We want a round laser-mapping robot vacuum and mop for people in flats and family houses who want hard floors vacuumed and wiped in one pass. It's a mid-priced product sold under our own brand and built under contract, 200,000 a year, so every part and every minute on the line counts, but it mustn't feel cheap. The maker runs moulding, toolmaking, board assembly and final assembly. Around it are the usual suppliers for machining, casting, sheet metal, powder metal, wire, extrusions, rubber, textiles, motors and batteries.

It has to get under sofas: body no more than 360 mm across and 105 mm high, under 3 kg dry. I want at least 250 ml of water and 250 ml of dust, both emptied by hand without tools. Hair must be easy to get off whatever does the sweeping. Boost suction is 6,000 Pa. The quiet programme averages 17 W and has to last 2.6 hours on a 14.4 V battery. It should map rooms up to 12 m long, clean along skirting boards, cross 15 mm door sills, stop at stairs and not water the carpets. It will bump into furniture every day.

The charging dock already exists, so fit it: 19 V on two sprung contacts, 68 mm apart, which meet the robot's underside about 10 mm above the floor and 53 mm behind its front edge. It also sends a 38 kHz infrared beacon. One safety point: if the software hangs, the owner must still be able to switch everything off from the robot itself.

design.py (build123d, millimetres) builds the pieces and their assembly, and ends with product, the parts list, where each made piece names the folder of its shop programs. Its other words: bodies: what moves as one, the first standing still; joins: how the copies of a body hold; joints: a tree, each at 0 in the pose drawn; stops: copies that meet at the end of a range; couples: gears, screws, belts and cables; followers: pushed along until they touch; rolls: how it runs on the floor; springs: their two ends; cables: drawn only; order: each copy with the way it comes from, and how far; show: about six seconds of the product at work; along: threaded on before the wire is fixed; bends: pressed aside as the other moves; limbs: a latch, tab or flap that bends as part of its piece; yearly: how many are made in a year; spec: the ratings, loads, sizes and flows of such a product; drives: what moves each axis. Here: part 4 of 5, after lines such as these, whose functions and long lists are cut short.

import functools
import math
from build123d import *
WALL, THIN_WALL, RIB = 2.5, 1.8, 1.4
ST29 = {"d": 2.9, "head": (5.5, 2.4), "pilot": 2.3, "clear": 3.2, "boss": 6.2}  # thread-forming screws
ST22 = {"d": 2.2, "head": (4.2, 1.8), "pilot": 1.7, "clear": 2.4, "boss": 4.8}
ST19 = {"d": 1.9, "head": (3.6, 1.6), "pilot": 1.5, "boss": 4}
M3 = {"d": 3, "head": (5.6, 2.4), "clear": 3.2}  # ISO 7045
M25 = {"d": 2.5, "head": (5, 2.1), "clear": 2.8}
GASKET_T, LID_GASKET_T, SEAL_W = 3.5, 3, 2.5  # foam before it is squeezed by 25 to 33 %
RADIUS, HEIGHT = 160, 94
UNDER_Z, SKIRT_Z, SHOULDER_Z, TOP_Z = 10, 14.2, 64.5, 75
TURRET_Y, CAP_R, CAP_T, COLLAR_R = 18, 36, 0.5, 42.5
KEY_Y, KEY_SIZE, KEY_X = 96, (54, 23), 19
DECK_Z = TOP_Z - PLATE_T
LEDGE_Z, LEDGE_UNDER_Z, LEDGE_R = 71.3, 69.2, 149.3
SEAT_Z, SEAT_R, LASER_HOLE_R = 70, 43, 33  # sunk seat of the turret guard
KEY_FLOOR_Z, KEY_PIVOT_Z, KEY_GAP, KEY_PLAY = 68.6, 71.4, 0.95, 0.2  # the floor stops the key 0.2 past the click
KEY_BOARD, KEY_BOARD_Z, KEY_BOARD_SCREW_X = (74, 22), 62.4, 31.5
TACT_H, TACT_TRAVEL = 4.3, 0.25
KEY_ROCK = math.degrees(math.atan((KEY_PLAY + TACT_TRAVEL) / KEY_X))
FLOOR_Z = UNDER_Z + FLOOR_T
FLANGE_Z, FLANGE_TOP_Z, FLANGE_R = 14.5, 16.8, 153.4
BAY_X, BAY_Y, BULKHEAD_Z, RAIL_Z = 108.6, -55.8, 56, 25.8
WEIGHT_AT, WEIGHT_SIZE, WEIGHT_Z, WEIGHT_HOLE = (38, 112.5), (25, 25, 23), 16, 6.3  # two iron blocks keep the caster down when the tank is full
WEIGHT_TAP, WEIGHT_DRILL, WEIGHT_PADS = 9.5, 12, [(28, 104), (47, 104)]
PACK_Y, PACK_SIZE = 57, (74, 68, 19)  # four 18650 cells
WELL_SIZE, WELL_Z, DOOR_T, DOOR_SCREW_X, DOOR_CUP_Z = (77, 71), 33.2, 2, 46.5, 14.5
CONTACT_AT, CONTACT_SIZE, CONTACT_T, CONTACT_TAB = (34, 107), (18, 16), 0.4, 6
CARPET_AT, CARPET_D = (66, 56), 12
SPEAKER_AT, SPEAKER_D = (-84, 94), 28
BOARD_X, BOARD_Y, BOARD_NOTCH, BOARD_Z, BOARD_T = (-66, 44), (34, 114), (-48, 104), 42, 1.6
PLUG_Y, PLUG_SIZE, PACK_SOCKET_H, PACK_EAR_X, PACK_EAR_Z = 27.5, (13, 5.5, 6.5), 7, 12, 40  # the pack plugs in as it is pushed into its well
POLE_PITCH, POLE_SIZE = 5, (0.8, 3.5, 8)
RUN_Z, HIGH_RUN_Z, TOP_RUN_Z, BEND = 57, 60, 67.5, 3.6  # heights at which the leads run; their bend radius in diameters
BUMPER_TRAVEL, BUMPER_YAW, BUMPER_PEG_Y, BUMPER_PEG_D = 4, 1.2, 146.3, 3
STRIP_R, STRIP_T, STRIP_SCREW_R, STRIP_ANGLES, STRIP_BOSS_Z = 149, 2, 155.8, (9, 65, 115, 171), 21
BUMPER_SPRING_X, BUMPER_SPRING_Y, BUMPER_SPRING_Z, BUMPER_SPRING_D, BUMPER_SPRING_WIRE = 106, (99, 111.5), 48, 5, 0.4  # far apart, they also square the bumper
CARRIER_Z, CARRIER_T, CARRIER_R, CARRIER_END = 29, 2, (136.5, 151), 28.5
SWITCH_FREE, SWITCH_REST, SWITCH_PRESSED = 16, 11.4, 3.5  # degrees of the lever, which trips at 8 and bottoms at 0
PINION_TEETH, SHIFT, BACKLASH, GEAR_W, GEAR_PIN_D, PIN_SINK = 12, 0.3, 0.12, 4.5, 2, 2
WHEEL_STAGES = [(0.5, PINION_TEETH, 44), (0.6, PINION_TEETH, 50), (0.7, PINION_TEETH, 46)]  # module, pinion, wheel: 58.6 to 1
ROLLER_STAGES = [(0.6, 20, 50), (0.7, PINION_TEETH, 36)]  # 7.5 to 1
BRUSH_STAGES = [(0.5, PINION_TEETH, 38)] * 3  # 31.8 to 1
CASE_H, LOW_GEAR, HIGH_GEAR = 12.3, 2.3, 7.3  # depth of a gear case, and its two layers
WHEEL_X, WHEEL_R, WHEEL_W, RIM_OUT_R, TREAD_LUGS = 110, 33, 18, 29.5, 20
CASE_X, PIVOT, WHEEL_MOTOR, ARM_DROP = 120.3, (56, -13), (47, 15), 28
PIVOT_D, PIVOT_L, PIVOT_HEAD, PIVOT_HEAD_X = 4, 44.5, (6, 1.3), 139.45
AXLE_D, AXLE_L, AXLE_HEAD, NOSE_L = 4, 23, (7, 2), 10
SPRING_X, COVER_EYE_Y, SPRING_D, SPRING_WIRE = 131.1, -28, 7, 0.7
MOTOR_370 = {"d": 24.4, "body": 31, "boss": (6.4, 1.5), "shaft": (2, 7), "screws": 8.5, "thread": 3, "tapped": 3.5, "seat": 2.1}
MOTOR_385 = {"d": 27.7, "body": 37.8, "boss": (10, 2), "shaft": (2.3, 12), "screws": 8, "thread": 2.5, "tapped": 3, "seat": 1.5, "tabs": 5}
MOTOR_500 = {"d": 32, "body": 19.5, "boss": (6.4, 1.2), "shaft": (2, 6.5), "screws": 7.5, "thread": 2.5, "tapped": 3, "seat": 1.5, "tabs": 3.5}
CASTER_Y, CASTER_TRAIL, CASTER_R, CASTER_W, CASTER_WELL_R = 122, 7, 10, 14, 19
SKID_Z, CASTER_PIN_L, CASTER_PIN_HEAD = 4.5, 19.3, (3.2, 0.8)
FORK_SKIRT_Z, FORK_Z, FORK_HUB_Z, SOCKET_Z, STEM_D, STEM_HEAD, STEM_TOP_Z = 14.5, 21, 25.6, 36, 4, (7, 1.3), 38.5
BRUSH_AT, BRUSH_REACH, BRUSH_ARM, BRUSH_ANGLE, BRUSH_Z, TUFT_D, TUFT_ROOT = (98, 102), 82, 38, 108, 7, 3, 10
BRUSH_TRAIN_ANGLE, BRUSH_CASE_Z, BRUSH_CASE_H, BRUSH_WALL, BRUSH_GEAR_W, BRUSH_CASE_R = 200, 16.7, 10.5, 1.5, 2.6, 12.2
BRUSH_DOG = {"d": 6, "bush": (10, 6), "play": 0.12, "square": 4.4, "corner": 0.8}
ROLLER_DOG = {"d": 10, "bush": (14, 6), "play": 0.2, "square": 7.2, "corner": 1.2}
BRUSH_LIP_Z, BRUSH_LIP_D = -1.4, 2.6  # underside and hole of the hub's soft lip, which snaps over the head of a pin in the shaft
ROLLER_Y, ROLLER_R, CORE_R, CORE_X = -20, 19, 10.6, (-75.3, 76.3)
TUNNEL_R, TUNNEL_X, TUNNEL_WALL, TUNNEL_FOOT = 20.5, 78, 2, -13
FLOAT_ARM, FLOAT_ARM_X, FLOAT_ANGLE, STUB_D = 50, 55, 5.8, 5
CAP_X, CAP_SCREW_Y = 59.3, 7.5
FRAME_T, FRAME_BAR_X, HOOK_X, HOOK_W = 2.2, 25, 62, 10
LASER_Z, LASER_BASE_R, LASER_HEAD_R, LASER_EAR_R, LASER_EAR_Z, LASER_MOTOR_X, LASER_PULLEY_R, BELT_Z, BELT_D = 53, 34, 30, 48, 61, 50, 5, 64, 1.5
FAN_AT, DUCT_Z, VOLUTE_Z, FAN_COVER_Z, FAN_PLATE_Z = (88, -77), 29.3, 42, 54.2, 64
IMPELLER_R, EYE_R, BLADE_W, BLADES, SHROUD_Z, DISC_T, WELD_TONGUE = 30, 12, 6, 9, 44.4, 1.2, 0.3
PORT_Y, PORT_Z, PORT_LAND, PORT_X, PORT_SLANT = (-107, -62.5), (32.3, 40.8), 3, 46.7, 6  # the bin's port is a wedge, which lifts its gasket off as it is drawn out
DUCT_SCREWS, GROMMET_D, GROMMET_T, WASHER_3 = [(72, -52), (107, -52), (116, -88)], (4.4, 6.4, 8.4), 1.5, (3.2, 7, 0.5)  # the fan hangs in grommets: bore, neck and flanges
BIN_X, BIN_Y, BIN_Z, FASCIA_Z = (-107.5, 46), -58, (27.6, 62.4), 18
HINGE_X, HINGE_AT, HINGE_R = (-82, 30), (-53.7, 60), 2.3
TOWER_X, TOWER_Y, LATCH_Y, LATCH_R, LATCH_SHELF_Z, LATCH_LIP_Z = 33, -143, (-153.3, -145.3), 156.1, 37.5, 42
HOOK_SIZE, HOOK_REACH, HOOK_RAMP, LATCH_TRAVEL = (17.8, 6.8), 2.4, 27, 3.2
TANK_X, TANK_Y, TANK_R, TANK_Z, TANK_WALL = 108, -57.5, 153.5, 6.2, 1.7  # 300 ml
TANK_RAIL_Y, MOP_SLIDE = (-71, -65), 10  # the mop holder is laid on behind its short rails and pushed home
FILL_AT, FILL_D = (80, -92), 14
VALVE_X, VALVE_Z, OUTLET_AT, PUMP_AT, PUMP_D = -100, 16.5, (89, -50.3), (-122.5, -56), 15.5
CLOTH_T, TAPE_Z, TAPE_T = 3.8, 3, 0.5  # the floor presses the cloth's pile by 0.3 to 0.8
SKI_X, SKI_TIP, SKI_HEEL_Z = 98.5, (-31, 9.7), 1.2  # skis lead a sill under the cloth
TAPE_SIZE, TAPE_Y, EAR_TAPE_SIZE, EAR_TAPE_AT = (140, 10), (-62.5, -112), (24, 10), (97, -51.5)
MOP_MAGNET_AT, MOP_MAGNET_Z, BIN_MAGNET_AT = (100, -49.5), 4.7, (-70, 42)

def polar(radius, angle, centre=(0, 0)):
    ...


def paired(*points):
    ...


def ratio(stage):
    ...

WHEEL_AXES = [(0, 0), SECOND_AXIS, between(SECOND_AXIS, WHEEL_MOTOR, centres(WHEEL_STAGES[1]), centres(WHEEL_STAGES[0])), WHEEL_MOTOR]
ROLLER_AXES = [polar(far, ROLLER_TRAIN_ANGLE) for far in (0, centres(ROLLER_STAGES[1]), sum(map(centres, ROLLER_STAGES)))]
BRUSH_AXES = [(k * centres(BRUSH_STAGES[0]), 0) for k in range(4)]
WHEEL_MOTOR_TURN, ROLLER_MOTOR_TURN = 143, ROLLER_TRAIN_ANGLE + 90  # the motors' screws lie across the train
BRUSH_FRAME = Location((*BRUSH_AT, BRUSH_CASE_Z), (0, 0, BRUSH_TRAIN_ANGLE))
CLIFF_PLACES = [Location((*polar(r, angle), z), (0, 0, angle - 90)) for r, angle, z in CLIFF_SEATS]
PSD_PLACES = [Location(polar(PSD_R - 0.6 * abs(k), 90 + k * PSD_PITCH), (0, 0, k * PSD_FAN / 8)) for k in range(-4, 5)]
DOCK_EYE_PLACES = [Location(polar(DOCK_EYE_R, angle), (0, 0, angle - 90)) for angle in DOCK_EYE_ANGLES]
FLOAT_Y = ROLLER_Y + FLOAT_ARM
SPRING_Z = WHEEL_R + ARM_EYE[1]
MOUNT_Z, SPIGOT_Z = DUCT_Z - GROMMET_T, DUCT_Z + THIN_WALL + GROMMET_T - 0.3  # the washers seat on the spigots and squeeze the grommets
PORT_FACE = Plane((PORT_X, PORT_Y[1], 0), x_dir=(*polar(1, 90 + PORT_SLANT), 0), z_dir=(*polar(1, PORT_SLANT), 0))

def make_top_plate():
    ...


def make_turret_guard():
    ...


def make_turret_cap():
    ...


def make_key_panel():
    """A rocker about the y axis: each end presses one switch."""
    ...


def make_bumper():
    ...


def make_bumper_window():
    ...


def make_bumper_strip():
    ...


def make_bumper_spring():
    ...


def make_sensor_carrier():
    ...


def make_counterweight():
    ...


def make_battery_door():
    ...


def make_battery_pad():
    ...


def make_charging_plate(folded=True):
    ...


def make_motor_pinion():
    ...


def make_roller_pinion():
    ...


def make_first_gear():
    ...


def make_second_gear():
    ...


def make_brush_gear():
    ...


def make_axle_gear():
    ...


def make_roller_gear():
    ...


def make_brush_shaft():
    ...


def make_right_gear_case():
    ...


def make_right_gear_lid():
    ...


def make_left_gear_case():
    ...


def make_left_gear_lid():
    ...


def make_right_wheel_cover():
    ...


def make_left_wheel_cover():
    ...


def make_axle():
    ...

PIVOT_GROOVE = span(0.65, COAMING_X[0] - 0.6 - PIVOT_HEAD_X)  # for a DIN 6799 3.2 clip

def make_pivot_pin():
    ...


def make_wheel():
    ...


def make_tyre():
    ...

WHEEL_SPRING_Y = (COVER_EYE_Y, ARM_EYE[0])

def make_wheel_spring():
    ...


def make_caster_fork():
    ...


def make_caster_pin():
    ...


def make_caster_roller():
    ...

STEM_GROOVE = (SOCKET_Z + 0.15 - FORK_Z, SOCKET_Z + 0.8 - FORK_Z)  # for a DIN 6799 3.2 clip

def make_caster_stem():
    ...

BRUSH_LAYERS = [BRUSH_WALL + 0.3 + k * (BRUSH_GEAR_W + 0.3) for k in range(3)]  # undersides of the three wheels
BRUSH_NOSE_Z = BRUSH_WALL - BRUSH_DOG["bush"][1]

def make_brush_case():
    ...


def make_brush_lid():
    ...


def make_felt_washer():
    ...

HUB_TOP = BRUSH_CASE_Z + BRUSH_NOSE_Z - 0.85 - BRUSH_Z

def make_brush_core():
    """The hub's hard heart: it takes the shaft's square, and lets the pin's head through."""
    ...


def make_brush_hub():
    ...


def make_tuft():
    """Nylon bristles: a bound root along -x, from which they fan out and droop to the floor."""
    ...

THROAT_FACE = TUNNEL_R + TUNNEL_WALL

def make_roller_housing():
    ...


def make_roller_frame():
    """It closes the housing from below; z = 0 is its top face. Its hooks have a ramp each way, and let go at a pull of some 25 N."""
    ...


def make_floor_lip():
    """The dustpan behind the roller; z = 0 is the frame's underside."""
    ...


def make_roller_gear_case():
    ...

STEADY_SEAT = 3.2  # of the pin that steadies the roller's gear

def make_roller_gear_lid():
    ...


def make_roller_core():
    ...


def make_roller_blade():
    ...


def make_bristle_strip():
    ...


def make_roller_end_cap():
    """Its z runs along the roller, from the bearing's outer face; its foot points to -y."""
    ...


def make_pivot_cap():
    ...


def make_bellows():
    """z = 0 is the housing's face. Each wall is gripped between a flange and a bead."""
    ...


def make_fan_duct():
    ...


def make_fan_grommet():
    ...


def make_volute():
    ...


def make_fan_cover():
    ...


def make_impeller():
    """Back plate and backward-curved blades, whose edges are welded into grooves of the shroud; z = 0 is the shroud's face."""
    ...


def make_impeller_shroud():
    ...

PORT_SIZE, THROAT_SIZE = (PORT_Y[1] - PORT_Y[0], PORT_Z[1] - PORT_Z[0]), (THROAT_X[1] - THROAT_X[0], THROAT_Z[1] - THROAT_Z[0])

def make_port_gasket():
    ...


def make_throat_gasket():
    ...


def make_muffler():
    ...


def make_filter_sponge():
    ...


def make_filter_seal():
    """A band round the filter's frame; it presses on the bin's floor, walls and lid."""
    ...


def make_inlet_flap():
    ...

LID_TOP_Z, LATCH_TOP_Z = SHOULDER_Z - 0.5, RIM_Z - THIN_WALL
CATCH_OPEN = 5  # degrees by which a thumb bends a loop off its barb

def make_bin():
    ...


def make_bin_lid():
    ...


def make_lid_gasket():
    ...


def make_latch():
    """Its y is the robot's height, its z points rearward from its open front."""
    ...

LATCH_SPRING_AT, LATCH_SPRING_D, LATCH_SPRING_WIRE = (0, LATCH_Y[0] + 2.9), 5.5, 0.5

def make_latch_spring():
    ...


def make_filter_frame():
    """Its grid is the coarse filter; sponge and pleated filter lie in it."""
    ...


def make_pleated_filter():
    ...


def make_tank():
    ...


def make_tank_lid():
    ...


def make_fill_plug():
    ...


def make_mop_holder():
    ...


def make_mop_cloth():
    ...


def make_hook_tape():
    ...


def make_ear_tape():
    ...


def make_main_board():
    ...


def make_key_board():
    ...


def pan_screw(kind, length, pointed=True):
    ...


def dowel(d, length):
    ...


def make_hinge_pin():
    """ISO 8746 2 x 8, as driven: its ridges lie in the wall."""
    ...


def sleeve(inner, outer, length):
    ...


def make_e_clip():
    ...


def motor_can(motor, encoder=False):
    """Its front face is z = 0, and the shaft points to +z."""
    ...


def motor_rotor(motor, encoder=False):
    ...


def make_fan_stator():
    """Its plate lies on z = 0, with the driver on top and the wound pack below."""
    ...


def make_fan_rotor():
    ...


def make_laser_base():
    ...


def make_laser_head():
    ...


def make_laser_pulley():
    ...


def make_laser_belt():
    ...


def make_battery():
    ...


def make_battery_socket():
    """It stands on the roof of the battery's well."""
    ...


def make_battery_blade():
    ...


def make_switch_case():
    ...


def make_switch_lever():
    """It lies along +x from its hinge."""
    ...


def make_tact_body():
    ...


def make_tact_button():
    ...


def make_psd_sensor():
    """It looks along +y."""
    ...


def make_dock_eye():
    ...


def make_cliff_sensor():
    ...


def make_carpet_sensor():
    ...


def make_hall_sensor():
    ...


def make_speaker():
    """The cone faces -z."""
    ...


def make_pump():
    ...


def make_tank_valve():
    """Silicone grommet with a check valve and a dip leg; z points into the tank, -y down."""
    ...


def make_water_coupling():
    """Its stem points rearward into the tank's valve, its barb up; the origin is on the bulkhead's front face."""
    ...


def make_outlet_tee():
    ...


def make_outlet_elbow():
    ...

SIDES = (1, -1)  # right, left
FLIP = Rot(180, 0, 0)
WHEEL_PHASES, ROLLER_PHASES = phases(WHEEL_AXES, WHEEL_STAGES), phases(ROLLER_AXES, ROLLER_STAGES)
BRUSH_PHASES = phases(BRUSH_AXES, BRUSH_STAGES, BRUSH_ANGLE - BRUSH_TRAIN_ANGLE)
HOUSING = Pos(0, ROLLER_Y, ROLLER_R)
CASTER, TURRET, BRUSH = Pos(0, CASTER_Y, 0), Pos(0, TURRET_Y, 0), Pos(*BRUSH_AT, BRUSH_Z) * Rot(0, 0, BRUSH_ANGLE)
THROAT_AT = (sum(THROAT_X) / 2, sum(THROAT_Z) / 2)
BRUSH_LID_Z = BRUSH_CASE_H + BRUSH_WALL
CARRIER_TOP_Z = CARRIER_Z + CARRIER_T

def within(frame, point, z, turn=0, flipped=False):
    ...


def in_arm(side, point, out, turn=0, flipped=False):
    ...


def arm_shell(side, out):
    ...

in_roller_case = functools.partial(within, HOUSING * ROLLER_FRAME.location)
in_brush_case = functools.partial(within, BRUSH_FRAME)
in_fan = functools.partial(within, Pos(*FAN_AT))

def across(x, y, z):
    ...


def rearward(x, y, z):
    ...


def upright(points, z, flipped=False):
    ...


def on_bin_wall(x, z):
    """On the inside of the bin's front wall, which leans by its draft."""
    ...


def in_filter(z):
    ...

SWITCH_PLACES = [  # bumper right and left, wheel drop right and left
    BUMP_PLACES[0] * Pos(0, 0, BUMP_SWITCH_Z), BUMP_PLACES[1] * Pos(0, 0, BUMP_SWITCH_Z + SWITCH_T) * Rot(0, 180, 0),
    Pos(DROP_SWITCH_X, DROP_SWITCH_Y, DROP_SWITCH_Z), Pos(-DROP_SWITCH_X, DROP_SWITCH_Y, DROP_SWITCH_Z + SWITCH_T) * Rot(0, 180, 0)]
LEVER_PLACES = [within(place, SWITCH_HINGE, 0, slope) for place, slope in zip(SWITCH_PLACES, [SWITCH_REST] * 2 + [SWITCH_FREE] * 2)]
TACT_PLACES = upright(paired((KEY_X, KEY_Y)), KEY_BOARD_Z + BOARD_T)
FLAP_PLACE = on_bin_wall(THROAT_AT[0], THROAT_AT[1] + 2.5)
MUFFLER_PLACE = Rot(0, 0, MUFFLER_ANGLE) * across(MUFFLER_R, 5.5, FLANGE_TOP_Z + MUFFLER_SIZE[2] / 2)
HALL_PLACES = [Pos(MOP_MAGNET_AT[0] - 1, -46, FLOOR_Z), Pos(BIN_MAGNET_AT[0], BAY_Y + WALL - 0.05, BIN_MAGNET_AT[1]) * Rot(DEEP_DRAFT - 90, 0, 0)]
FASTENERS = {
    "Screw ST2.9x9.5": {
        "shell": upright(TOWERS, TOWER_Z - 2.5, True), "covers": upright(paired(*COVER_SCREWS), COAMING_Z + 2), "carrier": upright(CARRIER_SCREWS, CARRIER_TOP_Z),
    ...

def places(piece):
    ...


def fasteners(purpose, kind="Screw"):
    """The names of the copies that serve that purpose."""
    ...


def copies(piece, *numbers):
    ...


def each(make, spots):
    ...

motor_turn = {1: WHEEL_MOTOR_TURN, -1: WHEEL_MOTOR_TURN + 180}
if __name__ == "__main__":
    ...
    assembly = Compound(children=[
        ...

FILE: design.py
        Pos(0, 0, DECK_Z) * make_top_plate(),  # Top plate-1
        TURRET * Pos(0, 0, SEAT_Z) * make_turret_guard(),  # Turret guard-1
        TURRET * Pos(0, 0, HEIGHT - CAP_T) * make_turret_cap(),  # Turret cap-1
        Pos(0, KEY_Y, KEY_PIVOT_Z) * make_key_panel(),  # Key panel-1
        Pos(0, KEY_Y, KEY_BOARD_Z) * make_key_board(),  # Key board-1
        *each(make_tact_body, TACT_PLACES),  # Key switch
        *each(make_tact_button, TACT_PLACES),  # Key switch button
        TURRET * Pos(0, 0, LASER_Z) * make_laser_base(),  # Laser base-1
        TURRET * Pos(0, 0, LASER_Z) * make_laser_head(),  # Laser head-1
        TURRET * Pos(LASER_MOTOR_X, 0, BELT_Z) * make_laser_pulley(),  # Laser pulley-1
        TURRET * Pos(0, 0, BELT_Z) * make_laser_belt(),  # Laser belt-1
        Pos() * make_bumper(),  # Bumper-1
        Pos() * make_bumper_window(),  # Bumper window-1
        Pos(0, 0, SKIRT_Z - STRIP_T) * make_bumper_strip(),  # Bumper strip-1
        *each(make_bumper_spring, [rearward(side * BUMPER_SPRING_X, BUMPER_SPRING_Y[1], BUMPER_SPRING_Z) for side in SIDES]),  # Bumper spring
        Pos(0, 0, CARRIER_Z) * make_sensor_carrier(),  # Sensor carrier-1
        *each(make_psd_sensor, [place * Pos(0, 0, CARRIER_TOP_Z) for place in PSD_PLACES]),  # Obstacle sensor
        *each(make_dock_eye, [place * Pos(0, 0, CARRIER_TOP_Z) for place in DOCK_EYE_PLACES]),  # Dock receiver
        *each(make_switch_case, SWITCH_PLACES),  # Microswitch
        *each(make_switch_lever, LEVER_PLACES),  # Microswitch lever
        *each(make_cliff_sensor, CLIFF_PLACES),  # Cliff sensor
        Pos(*CARPET_AT, FLOOR_Z - 0.8) * make_carpet_sensor(),  # Carpet sensor-1
        *each(make_hall_sensor, HALL_PLACES),  # Hall sensor
        Pos(*SPEAKER_AT, FLOOR_Z + 1) * make_speaker(),  # Speaker-1
        Pos(0, 0, BOARD_Z) * make_main_board(),  # Main board-1
        Pos(0, PACK_Y, WELL_Z - PACK_SIZE[2]) * make_battery(),  # Battery-1
        Pos(0, PLUG_Y, WELL_Z + WALL) * make_battery_socket(),  # Battery socket-1
        *each(make_battery_blade, upright(paired((POLE_PITCH / 2, PLUG_Y)), WELL_Z + WALL)),  # Battery blade
        Pos(0, PACK_Y, UNDER_Z) * make_battery_door(),  # Battery door-1
        Pos(0, PACK_Y, UNDER_Z + DOOR_T) * make_battery_pad(),  # Battery pad-1
        *each(make_charging_plate, upright(paired(CONTACT_AT), UNDER_Z)),  # Charging plate
        *each(make_counterweight, [within(Pos(), at, WEIGHT_Z, turn) for at, turn in zip(paired(WEIGHT_AT), (0, 90))]),  # Counterweight
        arm_shell(1, 0) * make_right_gear_case(),  # Right gear case-1
        arm_shell(-1, 0) * make_left_gear_case(),  # Left gear case-1
        arm_shell(1, CASE_H) * make_right_gear_lid(),  # Right gear lid-1
        arm_shell(-1, CASE_H) * make_left_gear_lid(),  # Left gear lid-1
        Pos() * make_right_wheel_cover(),  # Right wheel cover-1
        Pos() * make_left_wheel_cover(),  # Left wheel cover-1
        *each(lambda: motor_can(MOTOR_370, True), [in_arm(side, WHEEL_MOTOR, 0, motor_turn[side]) for side in SIDES]),  # Wheel motor
        *each(lambda: motor_rotor(MOTOR_370, True), [in_arm(side, WHEEL_MOTOR, 0) for side in SIDES]),  # Wheel motor rotor
        *each(make_motor_pinion, [*(in_arm(side, WHEEL_MOTOR, LOW_GEAR, WHEEL_PHASES[3]) for side in SIDES), in_brush_case(BRUSH_AXES[3], BRUSH_CASE_H - 0.3, BRUSH_PHASES[3], True)]),  # Motor pinion
        *each(make_first_gear, [in_arm(side, WHEEL_AXES[2], LOW_GEAR, WHEEL_PHASES[2]) for side in SIDES]),  # First gear
        *each(make_second_gear, [*(in_arm(side, WHEEL_AXES[1], HIGH_GEAR + GEAR_W, WHEEL_PHASES[1], True) for side in SIDES), in_roller_case(ROLLER_AXES[1], HIGH_GEAR + GEAR_W, ROLLER_PHASES[1], True)]),  # Second gear
        *each(make_axle_gear, [in_arm(side, (0, 0), LOW_GEAR) for side in SIDES]),  # Axle gear
        *each(make_axle, [in_arm(side, (0, 0), LOW_GEAR + GEAR_W - AXLE_HEAD[1]) for side in SIDES]),  # Axle
        *each(lambda: sleeve(4, 8, 4), [in_arm(side, (0, 0), out) for side in SIDES for out in (-NOSE_L, THIN_WALL - 4)]),  # Bush 4x8x4
        *each(make_wheel, [in_arm(side, (0, 0), WHEEL_X - CASE_X) for side in SIDES]),  # Wheel
        *each(make_tyre, [in_arm(side, (0, 0), WHEEL_X - CASE_X) for side in SIDES]),  # Tyre
        *each(make_pivot_pin, [in_arm(side, PIVOT, PIVOT_HEAD_X - CASE_X) for side in SIDES]),  # Pivot pin
        *each(make_wheel_spring, [rearward(side * SPRING_X, WHEEL_SPRING_Y[1], SPRING_Z) for side in SIDES]),  # Wheel spring
        CASTER * make_caster_fork(),  # Caster fork-1
        across(0, CASTER_Y - CASTER_TRAIL, CASTER_R) * make_caster_roller(),  # Caster roller-1
        across(CASTER_PIN_L / 2, CASTER_Y - CASTER_TRAIL, CASTER_R) * make_caster_pin(),  # Caster pin-1
        CASTER * Pos(0, 0, FORK_Z) * make_caster_stem(),  # Caster stem-1
        *each(make_e_clip, [CASTER * Pos(0, 0, FORK_Z + STEM_GROOVE[0] + 0.02), *(in_arm(side, PIVOT, PIVOT_HEAD_X - CASE_X + PIVOT_GROOVE[0] + 0.02, 180) for side in SIDES)]),  # E-clip
        BRUSH_FRAME * make_brush_case(),  # Brush case-1
        in_brush_case((0, 0), BRUSH_CASE_H) * make_brush_lid(),  # Brush lid-1
        in_brush_case(BRUSH_AXES[3], BRUSH_LID_Z, 90, True) * motor_can(MOTOR_500),  # Brush motor-1
        in_brush_case(BRUSH_AXES[3], BRUSH_LID_Z, 90, True) * motor_rotor(MOTOR_500),  # Brush motor rotor-1
        *each(make_brush_gear, [in_brush_case(BRUSH_AXES[k], BRUSH_LAYERS[k] + BRUSH_GEAR_W, BRUSH_PHASES[k], True) for k in (1, 2)]),  # Brush gear
        *each(lambda: dowel(2, 12), [in_brush_case(point, 0) for point in BRUSH_AXES[1:3]]),  # Brush pin
        in_brush_case((0, 0), BRUSH_LAYERS[0], BRUSH_PHASES[0]) * make_brush_shaft(),  # Brush shaft-1
        in_brush_case((0, 0), BRUSH_NOSE_Z) * sleeve(BRUSH_DOG["d"], *BRUSH_DOG["bush"]),  # Bush 6x10x6-1
        in_roller_case((0, 0), THIN_WALL - ROLLER_DOG["bush"][1]) * sleeve(ROLLER_DOG["d"], *ROLLER_DOG["bush"]),  # Bush 10x14x6-1
        BRUSH * Pos(0, 0, HUB_TOP) * make_felt_washer(),  # Felt washer-1
        BRUSH * make_brush_hub(),  # Brush hub-1
        BRUSH * make_brush_core(),  # Brush core-1
        *each(make_tuft, [BRUSH * Rot(0, 0, 120 * k) * Pos(BRUSH_ARM, 0, 0) for k in range(3)]),  # Tuft
        HOUSING * make_roller_housing(),  # Roller housing-1
        HOUSING * Pos(0, 0, TUNNEL_FOOT) * make_roller_frame(),  # Roller frame-1
        HOUSING * Pos(0, 0, TUNNEL_FOOT - FRAME_T) * make_floor_lip(),  # Floor lip-1
        in_roller_case((0, 0), 0) * make_roller_gear_case(),  # Roller gear case-1
        in_roller_case((0, 0), CASE_H) * make_roller_gear_lid(),  # Roller gear lid-1
        in_roller_case(ROLLER_AXES[2], 0, ROLLER_MOTOR_TURN) * motor_can(MOTOR_385),  # Roller motor-1
        in_roller_case(ROLLER_AXES[2], 0) * motor_rotor(MOTOR_385),  # Roller motor rotor-1
        in_roller_case(ROLLER_AXES[2], HIGH_GEAR, ROLLER_PHASES[2]) * make_roller_pinion(),  # Roller pinion-1
        in_roller_case((0, 0), LOW_GEAR) * make_roller_gear(),  # Roller gear-1
        in_roller_case((0, 0), CASE_H + STEADY_SEAT - 0.05 - 16) * dowel(2, 16),  # Roller pin-1
        HOUSING * make_roller_core(),  # Roller core-1
        *each(make_roller_blade, [HOUSING * Rot(turn, 0, 0) for turn in (0, 180)]),  # Roller blade
        *each(make_bristle_strip, [HOUSING * Rot(turn, 0, 0) for turn in (90, 270)]),  # Bristle strip
        HOUSING * across(CORE_X[1] - 5, 0, 0) * sleeve(8.6, 16, 5),  # Bearing outer ring-1
        HOUSING * across(CORE_X[1] - 5, 0, 0) * sleeve(5, 8.5, 5),  # Bearing inner ring-1
        HOUSING * across(CORE_X[1], 0, 0) * make_roller_end_cap(),  # Roller end cap-1
        *each(make_pivot_cap, upright(paired((CAP_X, FLOAT_Y)), ROLLER_R)),  # Pivot cap
        rearward(THROAT_AT[0], ROLLER_Y - THROAT_FACE, THROAT_AT[1]) * make_bellows(),  # Bellows-1
        rearward(THROAT_AT[0], BAY_Y, THROAT_AT[1]) * make_throat_gasket(),  # Throat gasket-1
        in_fan((0, 0), DUCT_Z) * make_fan_duct(),  # Fan duct-1
        *each(make_fan_grommet, upright(DUCT_SCREWS, MOUNT_Z)),  # Fan grommet
        *each(lambda: sleeve(*WASHER_3), upright(DUCT_SCREWS, SPIGOT_Z)),  # Washer
        in_fan((0, 0), VOLUTE_Z) * make_volute(),  # Volute-1
        in_fan((0, 0), FAN_COVER_Z) * make_fan_cover(),  # Fan cover-1
        in_fan((0, 0), FAN_PLATE_Z) * make_fan_stator(),  # Fan stator-1
        in_fan((0, 0), FAN_PLATE_Z) * make_fan_rotor(),  # Fan rotor-1
        in_fan((0, 0), SHROUD_Z + DISC_T) * make_impeller(),  # Impeller-1
        in_fan((0, 0), SHROUD_Z) * make_impeller_shroud(),  # Impeller shroud-1
        PORT_FACE * Pos(-PORT_SIZE[0] / 2, sum(PORT_Z) / 2) * make_port_gasket(),  # Port gasket-1
        MUFFLER_PLACE * make_muffler(),  # Muffler-1
        Pos(*PUMP_AT, FLANGE_TOP_Z) * make_pump(),  # Pump-1
        Pos(VALVE_X, BAY_Y + WALL + 0.3, VALVE_Z) * make_water_coupling(),  # Water coupling-1
        Pos(-OUTLET_AT[0], OUTLET_AT[1], FLOOR_Z) * make_outlet_tee(),  # Outlet tee-1
        Pos(*OUTLET_AT, FLOOR_Z) * Rot(0, 0, 180) * make_outlet_elbow(),  # Outlet elbow-1
        Pos() * make_bin(),  # Bin-1
        Pos() * make_bin_lid(),  # Bin lid-1
        Pos(0, 0, BIN_Z[1] - LID_GASKET_T) * make_lid_gasket(),  # Lid gasket-1
        *each(make_hinge_pin, [across(HINGE_X[0], *HINGE_AT) * FLIP, across(HINGE_X[1], *HINGE_AT), BRUSH * Pos(0, 0, BRUSH_LIP_Z) * FLIP]),  # Hinge pin
        rearward(0, LATCH_Y[1], 0) * make_latch(),  # Latch-1
        Pos(*LATCH_SPRING_AT, BIN_Z[0]) * make_latch_spring(),  # Latch spring-1
        FLAP_PLACE * make_inlet_flap(),  # Inlet flap-1
        in_filter(0) * make_filter_frame(),  # Filter frame-1
        in_filter(1) * make_filter_seal(),  # Filter seal-1
        in_filter(1.4) * make_filter_sponge(),  # Filter sponge-1
        in_filter(4.4) * make_pleated_filter(),  # Pleated filter-1
        Pos() * make_tank(),  # Tank-1
        Pos() * make_tank_lid(),  # Tank lid-1
        Pos(*FILL_AT, BIN_Z[0]) * make_fill_plug(),  # Fill plug-1
        rearward(VALVE_X, TANK_Y - 0.16, VALVE_Z) * make_tank_valve(),  # Tank valve-1
        Pos() * make_mop_holder(),  # Mop holder-1
        *each(make_hook_tape, upright([(0, y) for y in TAPE_Y], TAPE_Z)),  # Hook tape
        *each(make_ear_tape, upright(paired(EAR_TAPE_AT), TAPE_Z)),  # Ear tape
        Pos() * make_mop_cloth(),  # Mop cloth-1
        *each(lambda: dowel(6, 1.5), [Pos(*MOP_MAGNET_AT, MOP_MAGNET_Z), on_bin_wall(*BIN_MAGNET_AT)]),  # Magnet
        *each(lambda: pan_screw(ST29, 9.5), places("Screw ST2.9x9.5")),  # Screw ST2.9x9.5
        *each(lambda: pan_screw(ST29, 8), places("Screw ST2.9x8")),  # Screw ST2.9x8
        *each(lambda: pan_screw(ST19, 10), places("Screw ST1.9x10")),  # Screw ST1.9x10
        *each(lambda: pan_screw(ST29, 22), places("Screw ST2.9x22")),  # Screw ST2.9x22
        *each(lambda: pan_screw(ST22, 6.5), places("Screw ST2.2x6.5")),  # Screw ST2.2x6.5
        *each(lambda: pan_screw(M3, 5, False), places("Screw M3x5")),  # Screw M3x5
        *each(lambda: pan_screw(M3, 10, False), places("Screw M3x10")),  # Screw M3x10
        *each(lambda: pan_screw(M25, 4, False), places("Screw M2.5x4")),  # Screw M2.5x4
        *each(lambda: dowel(2, 14), places("Pin 2x14")),  # Pin 2x14
        *each(lambda: dowel(2, 16), places("Pin 2x16")),  # Pin 2x16
    ])


# ================================================================ the product
X, Y, Z, MINUS_X, MINUS_Y, MINUS_Z = [1, 0, 0], [0, 1, 0], [0, 0, 1], [-1, 0, 0], [0, -1, 0], [0, 0, -1]
BLACK, CHARCOAL, WHITE = "#1b1b1d plastic", "#242427 plastic", "white plastic"
ARMS = [("right", "Right", 1, 1), ("left", "Left", 2, -1)]  # name, piece prefix, copy number, side


def made(material, finish, *names, **more):
    return {name: {"folder": name.lower().replace(" ", "_"), "material": material, "finish": finish, **more} for name in names}


def bought(name, grams, finish="black plastic", material="ABS", **more):
    return {"bought": name, "grams": grams, "finish": finish, "material": material, **more}


def motor(piece, name, sizes, grams, shaft):
    threads = [{"male": False, "d": sizes["thread"], "pitch": {3: 0.5, 2.5: 0.45}[sizes["thread"]], "from": [x, 0, 0], "to": [x, 0, -sizes["tapped"]]} for x, _ in paired((sizes["screws"], 0))]
    return {piece: bought(name, grams - shaft, "zinc steel", "steel", threads=threads), f"{piece} rotor": bought(name, shaft, "steel", "steel")}


LASER, FAN_MOTOR = "dToF laser scanner 360 deg, 15 m, 5 V 1.8 W, with motor and belt", "brushless outer-rotor fan motor with driver, 14.4 V 35 W, 30000 rpm, knurled shaft"
MICROSWITCH, TACT = "subminiature microswitch with long lever, 13 x 6, 3 A", "tactile switch 6 x 6 x 4.3, surface mount, 2.6 N"
PACK_SOCKET = "blade socket for a battery pack, 3 poles, 7 A"
pieces = {
    **made("PC-ABS", BLACK, "Chassis", "Top shell", "Turret guard", "Bumper", "Bumper strip", "Battery door", "Right gear case", "Left gear case", "Right gear lid", "Left gear lid",
           "Right wheel cover", "Left wheel cover", "Roller housing", "Roller frame", "Roller gear case", "Roller gear lid"),
    **made("ABS", BLACK, "Sensor carrier", "Wheel", "Brush case", "Brush lid", "Roller core", "Fan duct", "Volute", "Fan cover", "Bin", "Latch", "Filter frame", "Mop holder", "Brush core"),
    **made("ABS", CHARCOAL, "Top plate"),
    **made("aluminium 5052-H32", "dark grey anodised aluminium", "Turret cap"),
    **made("PC", "#20262c plastic", "Key panel"),
    **made("PC", "#08080a plastic", "Bumper window"),  # clear to infrared
    **made("copolyester", "clear", "Tank", "Tank lid", "Bin lid"),
    **made("acetal (POM)", WHITE, "Motor pinion", "Roller pinion", "Second gear", "Brush gear"),
    **made("PA6", WHITE, "First gear", "Axle gear", "Roller gear", "Brush shaft"),
    **made("acetal (POM)", "black plastic", "Caster fork", "Roller end cap", "Pivot cap"),
    **made("PA6", "dark grey plastic", "Caster roller"),
    **made("PA6-GF30", "dark grey plastic", "Impeller", "Impeller shroud"),
    **made("TPE", "dark grey rubber", "Tyre", "Brush hub"),
    **made("rubber NBR", "dark grey rubber", "Roller blade", "Floor lip", "Inlet flap"),
    **made("silicone", "dark grey rubber", "Bellows", "Fan grommet"),  # 40 Shore A
    **made("silicone", "#3c78b4 rubber", "Fill plug"),
    **made("foam", "dark grey foam", "Battery pad", "Port gasket", "Throat gasket", "Lid gasket", "Filter seal", "Muffler", "Filter sponge"),
    **made("felt", "grey felt", "Felt washer"),
    **made("fabric", "#a39e98 fabric", "Mop cloth"),
    **made("cold-heading steel C10C", "nickel", "Axle", "Pivot pin", "Caster stem", "Caster pin"),
    **made("spring steel", "steel", "Wheel spring"),
    **made("stainless steel 304", "stainless steel", "Latch spring", "Bumper spring"),

    **made("sintered steel", "blackened steel", "Counterweight", threads=[{"male": False, "d": M3["d"], "pitch": 0.5, "from": [WEIGHT_HOLE, WEIGHT_HOLE, 0], "to": [WEIGHT_HOLE, WEIGHT_HOLE, WEIGHT_TAP]}]),
    **made("steel DC01", "nickel", "Charging plate", set=True),
    **made("FR4", "green", "Main board", "Key board"),
    **motor("Wheel motor", "brushed DC motor 370 with Hall encoder, 14.4 V, 6200 rpm, 3 W, knurled shaft", MOTOR_370, 58, 2),
    **motor("Roller motor", "brushed DC motor 385, 14.4 V, 11000 rpm, 8 W, knurled shaft", MOTOR_385, 76, 1.5),
    **motor("Brush motor", "brushed DC motor 500, 14.4 V, 6000 rpm, 1.5 W, knurled shaft", MOTOR_500, 45, 0.6),
    "Fan stator": bought(FAN_MOTOR, 32, "green", "steel"), "Fan rotor": bought(FAN_MOTOR, 18, "zinc steel", "steel"),
    "Laser base": bought(LASER, 58), "Laser head": bought(LASER, 30, "#0c0c0e plastic"), "Laser pulley": bought(LASER, 1, WHITE), "Laser belt": bought(LASER, 0.5, "black rubber", "polyurethane", flexible=True),
    "Battery": bought("lithium-ion battery pack 4S 18650, 14.4 V 3200 mAh, with protection board and thermistor", 210, "#2f62b0 plastic"),
    "Battery socket": bought(PACK_SOCKET, 1.6, WHITE, "pa6"), "Battery blade": bought(PACK_SOCKET, 0.2, "brass", "brass"),
    "Pump": bought("micro diaphragm water pump 5 V 1 W", 22, WHITE),
    "Speaker": bought("waterproof mylar loudspeaker 28 mm, 8 ohm, 1 W", 5.5, "zinc steel", "steel"),
    "Obstacle sensor": bought("PSD infrared distance sensor, analogue output, 3.3 V, 40 to 500 mm", 1.5),
    "Dock receiver": bought("infrared receiver module 38 kHz, 3.3 V", 0.6),
    "Cliff sensor": bought("infrared reflex sensor module, 3.3 V", 1.5),
    "Carpet sensor": bought("ultrasonic floor sensor 300 kHz, 3.3 V", 3, "aluminium", "aluminium"),
    "Hall sensor": bought("Hall switch module, 3.3 V", 0.4, "green"),
    "Microswitch": bought(MICROSWITCH, 0.5, material="pbt"), "Microswitch lever": bought(MICROSWITCH, 0.15, "stainless steel", "stainless steel 301"),
    "Key switch": bought(TACT, 0.25, material="pa6"), "Key switch button": bought(TACT, 0.03, "grey plastic", "pom"),
    "Tuft": bought("nylon bristle tuft 3 x 53", 0.4, "#3a3a3c plastic", "PA6", flexible=True),
    "Bristle strip": bought("nylon bristle strip 140 x 10.8, with ABS back", 2, "light grey plastic", "PA6", flexible=True),
    "Pleated filter": bought("pleated HEPA filter 76 x 27 x 9", 4, "white", "paper"),
    "Hook tape": bought("self-adhesive hook tape 140 x 10", 0.6, material="PA6"), "Ear tape": bought("self-adhesive hook tape 24 x 10", 0.1, material="PA6"),
    "Tank valve": bought("silicone check valve grommet with dip leg", 0.5, "white rubber", "silicone"),
    "Water coupling": bought("elbow coupling with screw lug, for 2 mm tube", 0.6, WHITE, "acetal (POM)"),
    "Outlet tee": bought("drip nozzle tee with 0.5 mm jet and screw lug, for 2 mm tube", 0.6, WHITE, "acetal (POM)"),
    "Outlet elbow": bought("drip nozzle elbow with 0.5 mm jet and screw lug, for 2 mm tube", 0.5, WHITE, "acetal (POM)"),
    "Bush 4x8x4": bought("sintered bronze bush 4 x 8 x 4", 1, "bronze", "sintered bronze"),
    "Bush 6x10x6": bought("sintered bronze bush 6 x 10 x 6", 2, "bronze", "sintered bronze"),
    "Bush 10x14x6": bought("sintered bronze bush 10 x 14 x 6", 3, "bronze", "sintered bronze"),
    "Bearing inner ring": {"bought": "BEARING 625"}, "Bearing outer ring": {"bought": "BEARING 625"},
    "E-clip": {"bought": "DIN6799 3.2"}, "Washer": {"bought": "ISO7089 M3"}, "Magnet": {"bought": "MAGNET 6x1.5"},
    **{name: {"bought": f"ISO2338 {size}"} for name, size in (("Pin 2x14", "2x14"), ("Pin 2x16", "2x16"), ("Brush pin", "2x12"), ("Roller pin", "2x16"))},
    "Hinge pin": bought("grooved pin 2 x 8, round head, steel, ISO 8746", 0.25, "zinc steel", "mild steel"),
    **{name: {"bought": name.replace("Screw ST", "TAPPING ").replace("Screw", "ISO7045")} for name in FASTENERS if name.startswith("Screw")},
}


def spot(place):
    return [round(v, 3) for v in place.position]


def way(place, sign=1):
    return [round(sign * v, 5) for v in place.z_axis.direction]


def hinge(name, on, at, axis, **more):
    return {"name": name, "type": "hinge", "on": on, "moves": name, "at": at, "axis": axis, **more}


def slide(name, on, at, axis, travel, **more):
    return {"name": name, "type": "slide", "on": on, "moves": name, "at": at, "axis": axis, "range": [0, travel], **more}


def geared(names, gears, stages):
    """Couples from the output back to the motor."""
    return [{"follows": names[k + 1], "drive": names[k], "ratio": ratio(stage), "between": [gears[k + 1], gears[k]]} for k, stage in enumerate(stages[::-1])]


def put(names, toward, travel=100, **more):
    return {"put": [names] if isinstance(names, str) else names, "from": toward, "travel": travel, **more}


bodies, joins, joints, couples, stops, springs, followers, drives, arm_groups = {"frame": []}, [], [], [], [], [], [], [], []

for name, hand, k, side in ARMS:
    case, lid, cover, out, inward = f"{hand} gear case-1", f"{hand} gear lid-1", f"{hand} wheel cover-1", [side, 0, 0], [-side, 0, 0]
    arm, pins, bushes = f"{name} arm", fasteners(f"{name} arm", "Pin"), copies("Bush 4x8x4", 2 * k - 1, 2 * k)
    train = [f"{name} {part}" for part in ("wheel", "second gear", "first gear", "motor")]
    gears = [f"{piece}-{k}" for piece in ("Axle gear", "Second gear", "First gear", "Motor pinion")]
    can, rotor, axle, wheel, tyre = (f"{piece}-{k}" for piece in ("Wheel motor", "Wheel motor rotor", "Axle", "Wheel", "Tyre"))
    bodies |= {arm: [case, lid, can, *pins, *bushes, *fasteners(arm)], train[0]: [gears[0], axle, wheel, tyre], train[1]: [gears[1]], train[2]: [gears[2]], train[3]: [gears[3], rotor]}
    joins += [*([part, case, "press"] for part in bushes), [gears[3], rotor, "press"], [gears[0], axle, "press"], [wheel, axle, "press"], [tyre, wheel, "overmould"],
              [f"Pivot pin-{k}", "Chassis-1", "press"], [f"E-clip-{k + 1}", f"Pivot pin-{k}", "snap"]]
    joints += [hinge(arm, "frame", spot(in_arm(side, PIVOT, 0)), X, range=[0, ARM_DROP], lifted=True), *(hinge(part, arm, spot(in_arm(side, axis, 0)), MINUS_X) for part, axis in zip(train, WHEEL_AXES))]
    couples += geared(train, gears, WHEEL_STAGES)
    stops += [{"joint": arm, "at": 0, "between": [case, cover]}, {"joint": arm, "at": ARM_DROP, "between": [case, "Chassis-1"]}]
    springs.append({"copy": f"Wheel spring-{k}", "from": ["frame", [side * SPRING_X, WHEEL_SPRING_Y[0], SPRING_Z]], "to": [arm, [side * SPRING_X, WHEEL_SPRING_Y[1], SPRING_Z]]})
    springs.append({"copy": f"Bumper spring-{k}", **{end: [body, [side * BUMPER_SPRING_X, y, BUMPER_SPRING_Z]] for end, body, y in zip(("from", "to"), ("frame", "bumper"), BUMPER_SPRING_Y)}})
    drives.append({"joint": train[0], "by": [can, rotor], "rated": 0.13, "peak": 0.4, "speed": 540})
    arm_groups += [
        {"group": train[0], "steps": [{"put": [wheel]}, put(tyre, out, 25)]},
        {"group": arm, "steps": [
            {"put": [case]}, put(bushes[0], inward, 15), put([bushes[1], *pins], out, 20), put([can, rotor], inward, 40), put(fasteners(arm, "Screw M"), out, 20),
            put([gears[3], gears[0]], out, 20), put(gears[2], out, 20), put(axle, out, 40),
            put("@" + train[0], inward, 30),  # pressed on while an anvil still reaches the axle's head
            put(gears[1], out, 20), put(lid, out, 10), put(fasteners(arm, "Screw ST"), out, 10)]}]

# microswitches and keys
for k, (name, pressed_by) in enumerate((("right bump switch", "Bumper-1"), ("left bump switch", "Bumper-1"), ("right drop switch", "Wheel motor-1"), ("left drop switch", "Wheel motor-2")), 1):
    drawn = SWITCH_REST if k < 3 else SWITCH_FREE
    bodies[name] = [f"Microswitch lever-{k}"]
    joints.append(hinge(name, "frame", spot(LEVER_PLACES[k - 1]), way(LEVER_PLACES[k - 1], -1), range=[drawn - SWITCH_FREE, drawn]))
    followers.append({"joint": name, "between": [f"Microswitch lever-{k}", pressed_by], "toward": -1})
for k, name in enumerate(("dock key", "power key"), 1):
    bodies[name] = [f"Key switch button-{k}"]
    joints.append(slide(name, "frame", spot(TACT_PLACES[k - 1]), MINUS_Z, TACT_TRAVEL))
    followers.append({"joint": name, "between": [f"Key switch button-{k}", "Key panel-1"], "toward": -1})
    joins.append([f"Key switch-{k}", "Key board-1", "solder"])

BRUSH_TRAIN, BRUSH_GEARS = ["side brush", "brush second gear", "brush first gear", "brush motor"], ["Brush shaft-1", "Brush gear-1", "Brush gear-2", "Motor pinion-3"]
ROLLER_TRAIN, ROLLER_GEARS = ["roller", "roller gear", "roller motor"], ["Roller gear-1", "Second gear-3", "Roller pinion-1"]
TUFTS, BLADES_AND_BRISTLES = copies("Tuft", 1, 2, 3), copies("Roller blade", 1, 2) + copies("Bristle strip", 1, 2)
PSDS, CLIFFS, TAPES = copies("Obstacle sensor", *range(1, 10)), copies("Cliff sensor", 1, 2, 3, 4), copies("Hook tape", 1, 2) + copies("Ear tape", 1, 2)
GROMMETS = copies("Fan grommet", 1, 2, 3)
bodies |= {
    "caster": ["Caster fork-1", "Caster pin-1", "Caster stem-1", "E-clip-1"], "caster roller": ["Caster roller-1"],
    "side brush": ["Brush shaft-1", "Brush core-1", "Brush hub-1", "Felt washer-1", *TUFTS, "Hinge pin-3"],
    "brush second gear": ["Brush gear-1"], "brush first gear": ["Brush gear-2"], "brush motor": ["Motor pinion-3", "Brush motor rotor-1"],
    "roller housing": ["Roller housing-1", "Roller frame-1", "Floor lip-1", "Roller gear case-1", "Roller gear lid-1", "Roller motor-1", "Roller pin-1", "Bush 10x14x6-1", "Roller end cap-1", "Bearing inner ring-1",
                       *fasteners("roller", "Pin"), *fasteners("roller lid"), *fasteners("roller case"), *fasteners("roller motor")],
    "roller": ["Roller gear-1", "Roller core-1", "Bearing outer ring-1", *BLADES_AND_BRISTLES], "roller gear": ["Second gear-3"], "roller motor": ["Roller pinion-1", "Roller motor rotor-1"],
    "laser": ["Laser head-1"], "laser motor": ["Laser pulley-1"], "fan": ["Fan rotor-1", "Impeller-1", "Impeller shroud-1"],
    "bumper": ["Bumper-1", "Bumper window-1", "Bumper strip-1", *fasteners("strip")], "key panel": ["Key panel-1"],
    "cartridge": ["Bin-1", *copies("Hinge pin", 1, 2), "Latch spring-1", "Inlet flap-1", "Filter frame-1", "Filter seal-1", "Filter sponge-1", "Pleated filter-1", "Tank-1", "Tank lid-1", "Fill plug-1", "Tank valve-1",
                  "Port gasket-1", "Mop holder-1", *TAPES, *copies("Magnet", 1, 2), *fasteners("bin")],
    "latch": ["Latch-1"], "bin lid": ["Bin lid-1", "Lid gasket-1"], "cloth": ["Mop cloth-1"],
}
joins += [
    ["Top plate-1", "Top shell-1", "glue"], ["Turret cap-1", "Turret guard-1", "glue"], ["Bumper window-1", "Bumper-1", "glue"], ["Battery pad-1", "Battery door-1", "glue"],
    *([part, "Chassis-1", "glue"] for part in [*CLIFFS, "Carpet sensor-1", "Speaker-1", "Pump-1", "Hall sensor-1", "Hall sensor-2", "Throat gasket-1", "Muffler-1"]),
    *([part, "Sensor carrier-1", "glue"] for part in copies("Dock receiver", 1, 2)),
    ["Bellows-1", "Chassis-1", "snap"],
    *([grommet, "Fan duct-1", "snap"] for grommet in GROMMETS),
    *([part, "Chassis-1", "stake"] for part in copies("Charging plate", 1, 2)),
    *([blade, "Battery socket-1", "press"] for blade in copies("Battery blade", 1, 2)),
    ["Caster pin-1", "Caster fork-1", "press"], ["Caster stem-1", "Caster fork-1", "press"], ["E-clip-1", "Caster stem-1", "snap"],
    ["Hinge pin-3", "Brush shaft-1", "press"], ["Brush hub-1", "Hinge pin-3", "snap"], ["Felt washer-1", "Brush core-1", "glue"],
    ["Bush 6x10x6-1", "Brush case-1", "press"], ["Motor pinion-3", "Brush motor rotor-1", "press"],
    *(["Brush hub-1", insert, "overmould"] for insert in ["Brush core-1", *TUFTS]),
    ["Bush 10x14x6-1", "Roller gear case-1", "press"], ["Floor lip-1", "Roller frame-1", "glue"], ["Roller pinion-1", "Roller motor rotor-1", "press"],
    *([part, "Roller core-1", "glue"] for part in BLADES_AND_BRISTLES), ["Bearing outer ring-1", "Roller core-1", "press"], ["Bearing inner ring-1", "Roller end cap-1", "press"],
    ["Roller frame-1", "Roller housing-1", "snap"], ["Impeller-1", "Fan rotor-1", "press"], ["Impeller shroud-1", "Impeller-1", "weld"], ["Port gasket-1", "Bin-1", "glue"],
    ["Tank lid-1", "Tank-1", "weld"], ["Tank valve-1", "Tank-1", "snap"], ["Fill plug-1", "Tank lid-1", "press"], ["Mop holder-1", "Tank-1", "snap"], *([tape, "Mop holder-1", "glue"] for tape in TAPES),
    ["Magnet-1", "Mop holder-1", "glue"], ["Magnet-2", "Bin-1", "glue"], ["Inlet flap-1", "Bin-1", "glue"], *([pin, "Bin-1", "press"] for pin in copies("Hinge pin", 1, 2)),
    ["Lid gasket-1", "Bin lid-1", "glue"], ["Filter seal-1", "Filter frame-1", "glue"], ["Pleated filter-1", "Filter frame-1", "press"],
    ["Filter seal-1", "Bin-1", "rests"],  # its foam also grips the bin's walls, and the lid holds it down
]
CARTRIDGE_OUT = 220
CATCHES = {"left catch": CATCH_OPEN, "right catch": CATCH_OPEN}
EAR = (SKI_TIP[0] - HINGE_AT[0], SKI_TIP[1] - HINGE_AT[1])  # the open lid hangs against the mop holder's ski
LID_OPEN = round(90 - math.degrees(math.atan2(EAR[1], EAR[0]) - math.acos((LID_TOP_Z - HINGE_AT[1]) / math.hypot(*EAR))) - 0.1, 1)
joints += [
    hinge("caster", "frame", spot(CASTER), Z), hinge("caster roller", "caster", [0, CASTER_Y - CASTER_TRAIL, CASTER_R], MINUS_X),
    *(hinge(part, "frame", spot(in_brush_case(axis, 0)), Z) for part, axis in zip(BRUSH_TRAIN, BRUSH_AXES)),
    hinge("roller housing", "frame", [0, FLOAT_Y, ROLLER_R], MINUS_X, range=[0, FLOAT_ANGLE]),
    *(hinge(part, "roller housing", spot(in_roller_case(axis, 0)), MINUS_X) for part, axis in zip(ROLLER_TRAIN, ROLLER_AXES)),  # it sweeps back, up the lip and into the throat
    hinge("laser", "frame", [0, TURRET_Y, BELT_Z], Z), hinge("laser motor", "frame", [LASER_MOTOR_X, TURRET_Y, BELT_Z], Z), hinge("fan", "frame", [*FAN_AT, FAN_PLATE_Z], MINUS_Z),
    {"name": "bumper", "type": "turn-slide", "on": "frame", "moves": "bumper", "at": [0, BUMPER_PEG_Y, LEDGE_Z], "axis": MINUS_Y, "about": Z,
     "range": {"slide": [0, BUMPER_TRAVEL], "turn": [-BUMPER_YAW, BUMPER_YAW]}},
    hinge("key panel", "frame", [0, KEY_Y, KEY_PIVOT_Z], Y, range=[-KEY_ROCK, KEY_ROCK], holds_by="hand"),  # the two switches' springs bring it back
    slide("cartridge", "frame", [0, BIN_Y, RAIL_Z], MINUS_Y, CARTRIDGE_OUT, comes_out=True, after={"latch": LATCH_TRAVEL}, holds_by=["Latch-1", "Top shell-1"]),
    slide("latch", "cartridge", [*LATCH_SPRING_AT, LATCH_SHELF_Z], MINUS_Z, LATCH_TRAVEL),
    hinge("bin lid", "cartridge", [0, *HINGE_AT], MINUS_X, range=[0, LID_OPEN], after={"latch": LATCH_TRAVEL, "cartridge": CARTRIDGE_OUT, **CATCHES}, holds_by=["Bin lid-1", "Bin-1"],
          lifted=True),
    slide("cloth", "cartridge", [0, -100, TAPE_Z], MINUS_Z, 10, loose=True),  # it sticks to the hook tape
]
couples += [*geared(BRUSH_TRAIN, BRUSH_GEARS, BRUSH_STAGES), *geared(ROLLER_TRAIN, ROLLER_GEARS, ROLLER_STAGES),
            {"follows": "laser motor", "drive": "laser", "between": ["Laser pulley-1", "Laser head-1"], "belt": "Laser belt-1"}]
stops += [
    *({"joint": "roller housing", "at": at, "between": ["Roller housing-1", stop]} for at, stop in ((0, "Chassis-1"), (FLOAT_ANGLE, "Top shell-1"))),
    *({"joint": "bumper.slide", "at": at, "between": ["Bumper-1", "Top shell-1"]} for at in (0, BUMPER_TRAVEL)),
    {"joint": "bin lid", "at": LID_OPEN, "between": ["Bin lid-1", "Mop holder-1"]}, {"joint": "cartridge", "at": 0, "between": ["Bin-1", "Throat gasket-1"]},
    {"joint": "latch", "at": 0, "between": ["Latch-1", "Bin-1"]}, {"joint": "latch", "at": LATCH_TRAVEL, "between": ["Latch-1", "Tank lid-1"]},
]
springs.append({"copy": "Latch spring-1", "from": ["cartridge", [*LATCH_SPRING_AT, BIN_Z[0]]], "to": ["latch", [*LATCH_SPRING_AT, LATCH_SHELF_Z]]})
drives += [
    {"joint": "side brush", "by": ["Brush motor-1", "Brush motor rotor-1"], "rated": 0.05, "peak": 0.12, "speed": 900},
    {"joint": "roller", "by": ["Roller motor-1", "Roller motor rotor-1"], "rated": 0.05, "peak": 0.12, "speed": 7200},
    {"joint": "laser", "by": ["Laser base-1", "Laser pulley-1"], "rated": 0.003, "peak": 0.01, "speed": 2160},
    {"joint": "fan", "by": ["Fan stator-1", "Fan rotor-1"], "rated": 0.01, "peak": 0.015, "speed": 180000},
]

order = [
    {"put": ["Chassis-1"]},
    put(copies("Charging plate", 1, 2), MINUS_Z, 12),
    put([*CLIFFS, "Carpet sensor-1", "Speaker-1", "Pump-1", "Hall sensor-1", "Outlet tee-1", "Outlet elbow-1"], Z, 60),
    {"put": ["Water coupling-1"], "path": [[0, 8.3, 0], [0, 0, 60]]}, {"put": ["Hall sensor-2"], "path": [[0, 3, 0], [0, 0, 30]]}, put("Throat gasket-1", MINUS_Y, 80),
    put(copies("Counterweight", 1, 2), Z, 40), put(fasteners("weights"), MINUS_Z, 20),
    put(fasteners("fittings"), Z, 50), put(["Battery socket-1", *copies("Battery blade", 1, 2)], Z, 20), put(fasteners("pack socket"), Z, 20),
    {"group": "caster", "steps": [{"put": ["Caster fork-1"]}, put("Caster stem-1", MINUS_Z, 35), put("Caster roller-1", MINUS_Z, 25), put("Caster pin-1", X, 30)]},
    put("@caster", MINUS_Z, 35), {"put": ["E-clip-1"], "path": [[-8, 0, 0], [0, 0, 30]]},
    *arm_groups,
    put("@right arm", Z), put("@left arm", Z), put("Pivot pin-1", X, 65), put("Pivot pin-2", MINUS_X, 65), {"put": copies("E-clip", 2, 3), "path": [[0, 14, 0], [0, 0, 45]]},
    put(["Right wheel cover-1", "Left wheel cover-1"], Z, 60), put(fasteners("covers"), Z, 60),
    put(copies("Wheel spring", 1, 2), Z, 15),
    {"put": ["Microswitch-3", "Microswitch lever-3"], "from": Z, "travel": 30}, {"put": ["Microswitch-4", "Microswitch lever-4"], "from": Z, "travel": 30},
    put(fasteners("drop switches"), Z, 30),
    {"group": "roller frame", "steps": [{"put": ["Roller frame-1"]}, put("Floor lip-1", MINUS_Z, 8)]},
    {"group": "roller", "steps": [
        {"put": ["Roller core-1"]}, put("Roller blade-1", Z, 15), put("Roller blade-2", MINUS_Z, 15), put("Bristle strip-1", MINUS_Y, 15), put("Bristle strip-2", Y, 15),
        put(["Bearing outer ring-1", "Bearing inner ring-1"], X, 10), put("Roller end cap-1", X, 12)]},
    {"group": "roller case", "steps": [
        {"put": ["Roller gear case-1"]}, put("Bush 10x14x6-1", MINUS_X, 25), put(["Roller motor-1", "Roller motor rotor-1"], X, 20), put(fasteners("roller motor"), MINUS_X, 20)]},
    {"group": "roller module", "steps": [
        {"put": ["Roller housing-1"]}, put("@roller", MINUS_Z, 40), put("@roller frame", MINUS_Z, 25), put("@roller case", MINUS_X, 50), put(fasteners("roller case"), MINUS_X, 25),
        put(["Roller gear-1", "Roller pinion-1", *fasteners("roller", "Pin")], MINUS_X, 30), put("Second gear-3", MINUS_X, 20), put("Roller pin-1", MINUS_X, 20),
        put("Roller gear lid-1", MINUS_X, 20), put(fasteners("roller lid"), MINUS_X, 10)]},
    put("@roller module", Z), put(copies("Pivot cap", 1, 2), Z, 60), put(fasteners("caps"), Z, 60), put("Bellows-1", Z, 50),
    {"group": "brush lid", "steps": [{"put": ["Brush lid-1"]}, put(["Brush motor-1", "Brush motor rotor-1"], Z, 12), put(fasteners("brush motor"), MINUS_Z, 10), put("Motor pinion-3", MINUS_Z, 10)]},
    {"group": "brush shaft", "steps": [{"put": ["Brush shaft-1"]}, put("Hinge pin-3", MINUS_Z, 12)]},
    {"group": "brush gearbox", "steps": [
        {"put": ["Brush case-1"]}, put(["Bush 6x10x6-1", *copies("Brush pin", 1, 2)], Z, 20), put("@brush shaft", Z, 25), put("Brush gear-1", Z, 15), put("Brush gear-2", Z, 15),
        put("@brush lid", Z, 15), put(fasteners("brush lid"), Z, 30)]},
    put("@brush gearbox", Z, 70), put(fasteners("brush"), Z, 60),
    {"group": "duct", "steps": [{"put": ["Fan duct-1"]}, put(GROMMETS, MINUS_Z, 8)]},
    put("@duct", Z, 50), put(copies("Washer", 1, 2, 3), Z, 50), put(fasteners("duct"), Z, 50), put("Volute-1", Z, 40),
    {"group": "impeller", "steps": [{"put": ["Impeller-1"]}, put("Impeller shroud-1", MINUS_Z, 5)]},
    {"group": "fan", "steps": [{"put": ["Fan cover-1"]}, put(["Fan stator-1", "Fan rotor-1"], Z, 25), put(fasteners("fan motor"), Z, 10), put("@impeller", MINUS_Z, 15)]},
    # the rotor is balanced to G6.3 in its cover, by trimming the impeller's back plate
    put("@fan", Z, 40), put(fasteners("fan"), Z, 40), put("Muffler-1", Z, 60),
    {"group": "carrier", "steps": [
        {"put": ["Sensor carrier-1"]}, put([*PSDS, *copies("Dock receiver", 1, 2)], Z, 30), put(fasteners("sensors"), Z, 30),
        put(["Microswitch-1", "Microswitch lever-1"], Z, 10), put(["Microswitch-2", "Microswitch lever-2"], Z, 10), put(fasteners("bump switches"), Z, 15)]},
    put("@carrier", Z, 50), put(fasteners("carrier"), Z, 50),
    put("Main board-1", Z, 40), put(fasteners("board"), Z, 40),
    {"group": "filter", "steps": [{"put": ["Filter frame-1"]}, put("Filter seal-1", MINUS_X, 10), put("Filter sponge-1", X, 15), put("Pleated filter-1", X, 15)]},
    {"group": "bin", "steps": [
        {"put": ["Bin-1"]}, {"put": ["Inlet flap-1", "Magnet-2"], "path": [[0, -5, 0], [0, 0, 40]]}, put("Latch-1", MINUS_Z, 55), put("Latch spring-1", MINUS_Z, 30), put("Port gasket-1", X, 10)]},
    {"group": "bin lid", "steps": [{"put": ["Bin lid-1"]}, put("Lid gasket-1", MINUS_Z, 8)]},
    {"group": "holder", "steps": [{"put": ["Mop holder-1"]}, put("Magnet-1", Z, 6), put(TAPES, MINUS_Z, 3)]},
    {"group": "cartridge", "steps": [
        {"put": ["Tank-1"]}, {"put": ["Tank valve-1"], "path": [[0, -4, 0], [0, 0, 25]]}, put("Tank lid-1", Z, 12), put("Fill plug-1", Z, 8), put("@bin", Z, 20), put(fasteners("bin"), Z, 45),
        put("@filter", Z, 40), put("@bin lid", Z, 10), put("Hinge pin-1", MINUS_X, 12), put("Hinge pin-2", X, 12), {"put": ["@holder"], "path": [[0, -MOP_SLIDE, 0], [0, 0, -20]]}, put("Mop cloth-1", MINUS_Z, 5)]},
    put("@cartridge", MINUS_Y, 130),
    {"group": "keys", "steps": [{"put": ["Key board-1"]}, *(put([f"Key switch-{k}", f"Key switch button-{k}"], Z, 6) for k in (1, 2))]},
    {"group": "top", "steps": [
        {"put": ["Top shell-1"]}, put("Turret guard-1", Z, 15), put(fasteners("guard"), MINUS_Z, 60), put("Turret cap-1", Z, 5),
        put([f"Laser {part}-1" for part in ("base", "head", "pulley", "belt")], MINUS_Z, 80), put(fasteners("laser"), MINUS_Z, 60), put("@keys", MINUS_Z, 60), put(fasteners("keys"), MINUS_Z, 60)]},
    # the shell stands on edge beside the board while the long leads of laser and keys are plugged in
    put("@top", Z, 70), put(fasteners("shell"), MINUS_Z, 60),
    {"group": "bumper", "steps": [{"put": ["Bumper-1"]}, put("Bumper window-1", MINUS_Y, 170), put(copies("Bumper spring", 1, 2), MINUS_Y, 120)]},
    {"put": ["@bumper"], "path": [[0, 0, 2.4], [0, 170, 0]]}, put("Bumper strip-1", MINUS_Z, 20), put(fasteners("strip"), MINUS_Z, 20),
    put("Battery-1", MINUS_Z, 40), {"group": "door", "steps": [{"put": ["Battery door-1"]}, put("Battery pad-1", Z, 6)]}, put("@door", MINUS_Z, 20), put(fasteners("door"), MINUS_Z, 25),
    put("Key panel-1", Z, 10), put("Top plate-1", Z, 30),
    {"group": "side brush", "steps": [{"put": ["Brush core-1"]}, put("Brush hub-1", MINUS_Z, 12), *(put(tuft, [*polar(1, BRUSH_ANGLE + 120 * k), 0], 12) for k, tuft in enumerate(TUFTS)), put("Felt washer-1", Z, 12)]},
    put("@side brush", MINUS_Z, 12),
]


def cable(d, finish, corners, end="frame"):
    """A lead or tube through those corners, each rounded to BEND diameters; its last straight lies on the body `end`."""
    corners = [Vector(corner) for corner in corners]
    ways = [(b - a).normalized() for a, b in zip(corners, corners[1:])]
    points = [(corners[0], ways[0])]
    for corner, before, after in zip(corners[1:], ways, ways[1:]):
        leg = BEND * d * math.tan(math.radians(before.get_angle(after) / 2))
        points += [(corner - before * leg, before), (corner + after * leg, after)]
    points.append((corners[-1], ways[-1]))
    on = ["frame"] * (len(points) - 3) + [end] * 3
    return {"d": d, "finish": f"{finish} rubber", "through": [[body, [round(v, 2) for v in point], [round(v, 3) for v in heading]] for body, (point, heading) in zip(on, points)]}
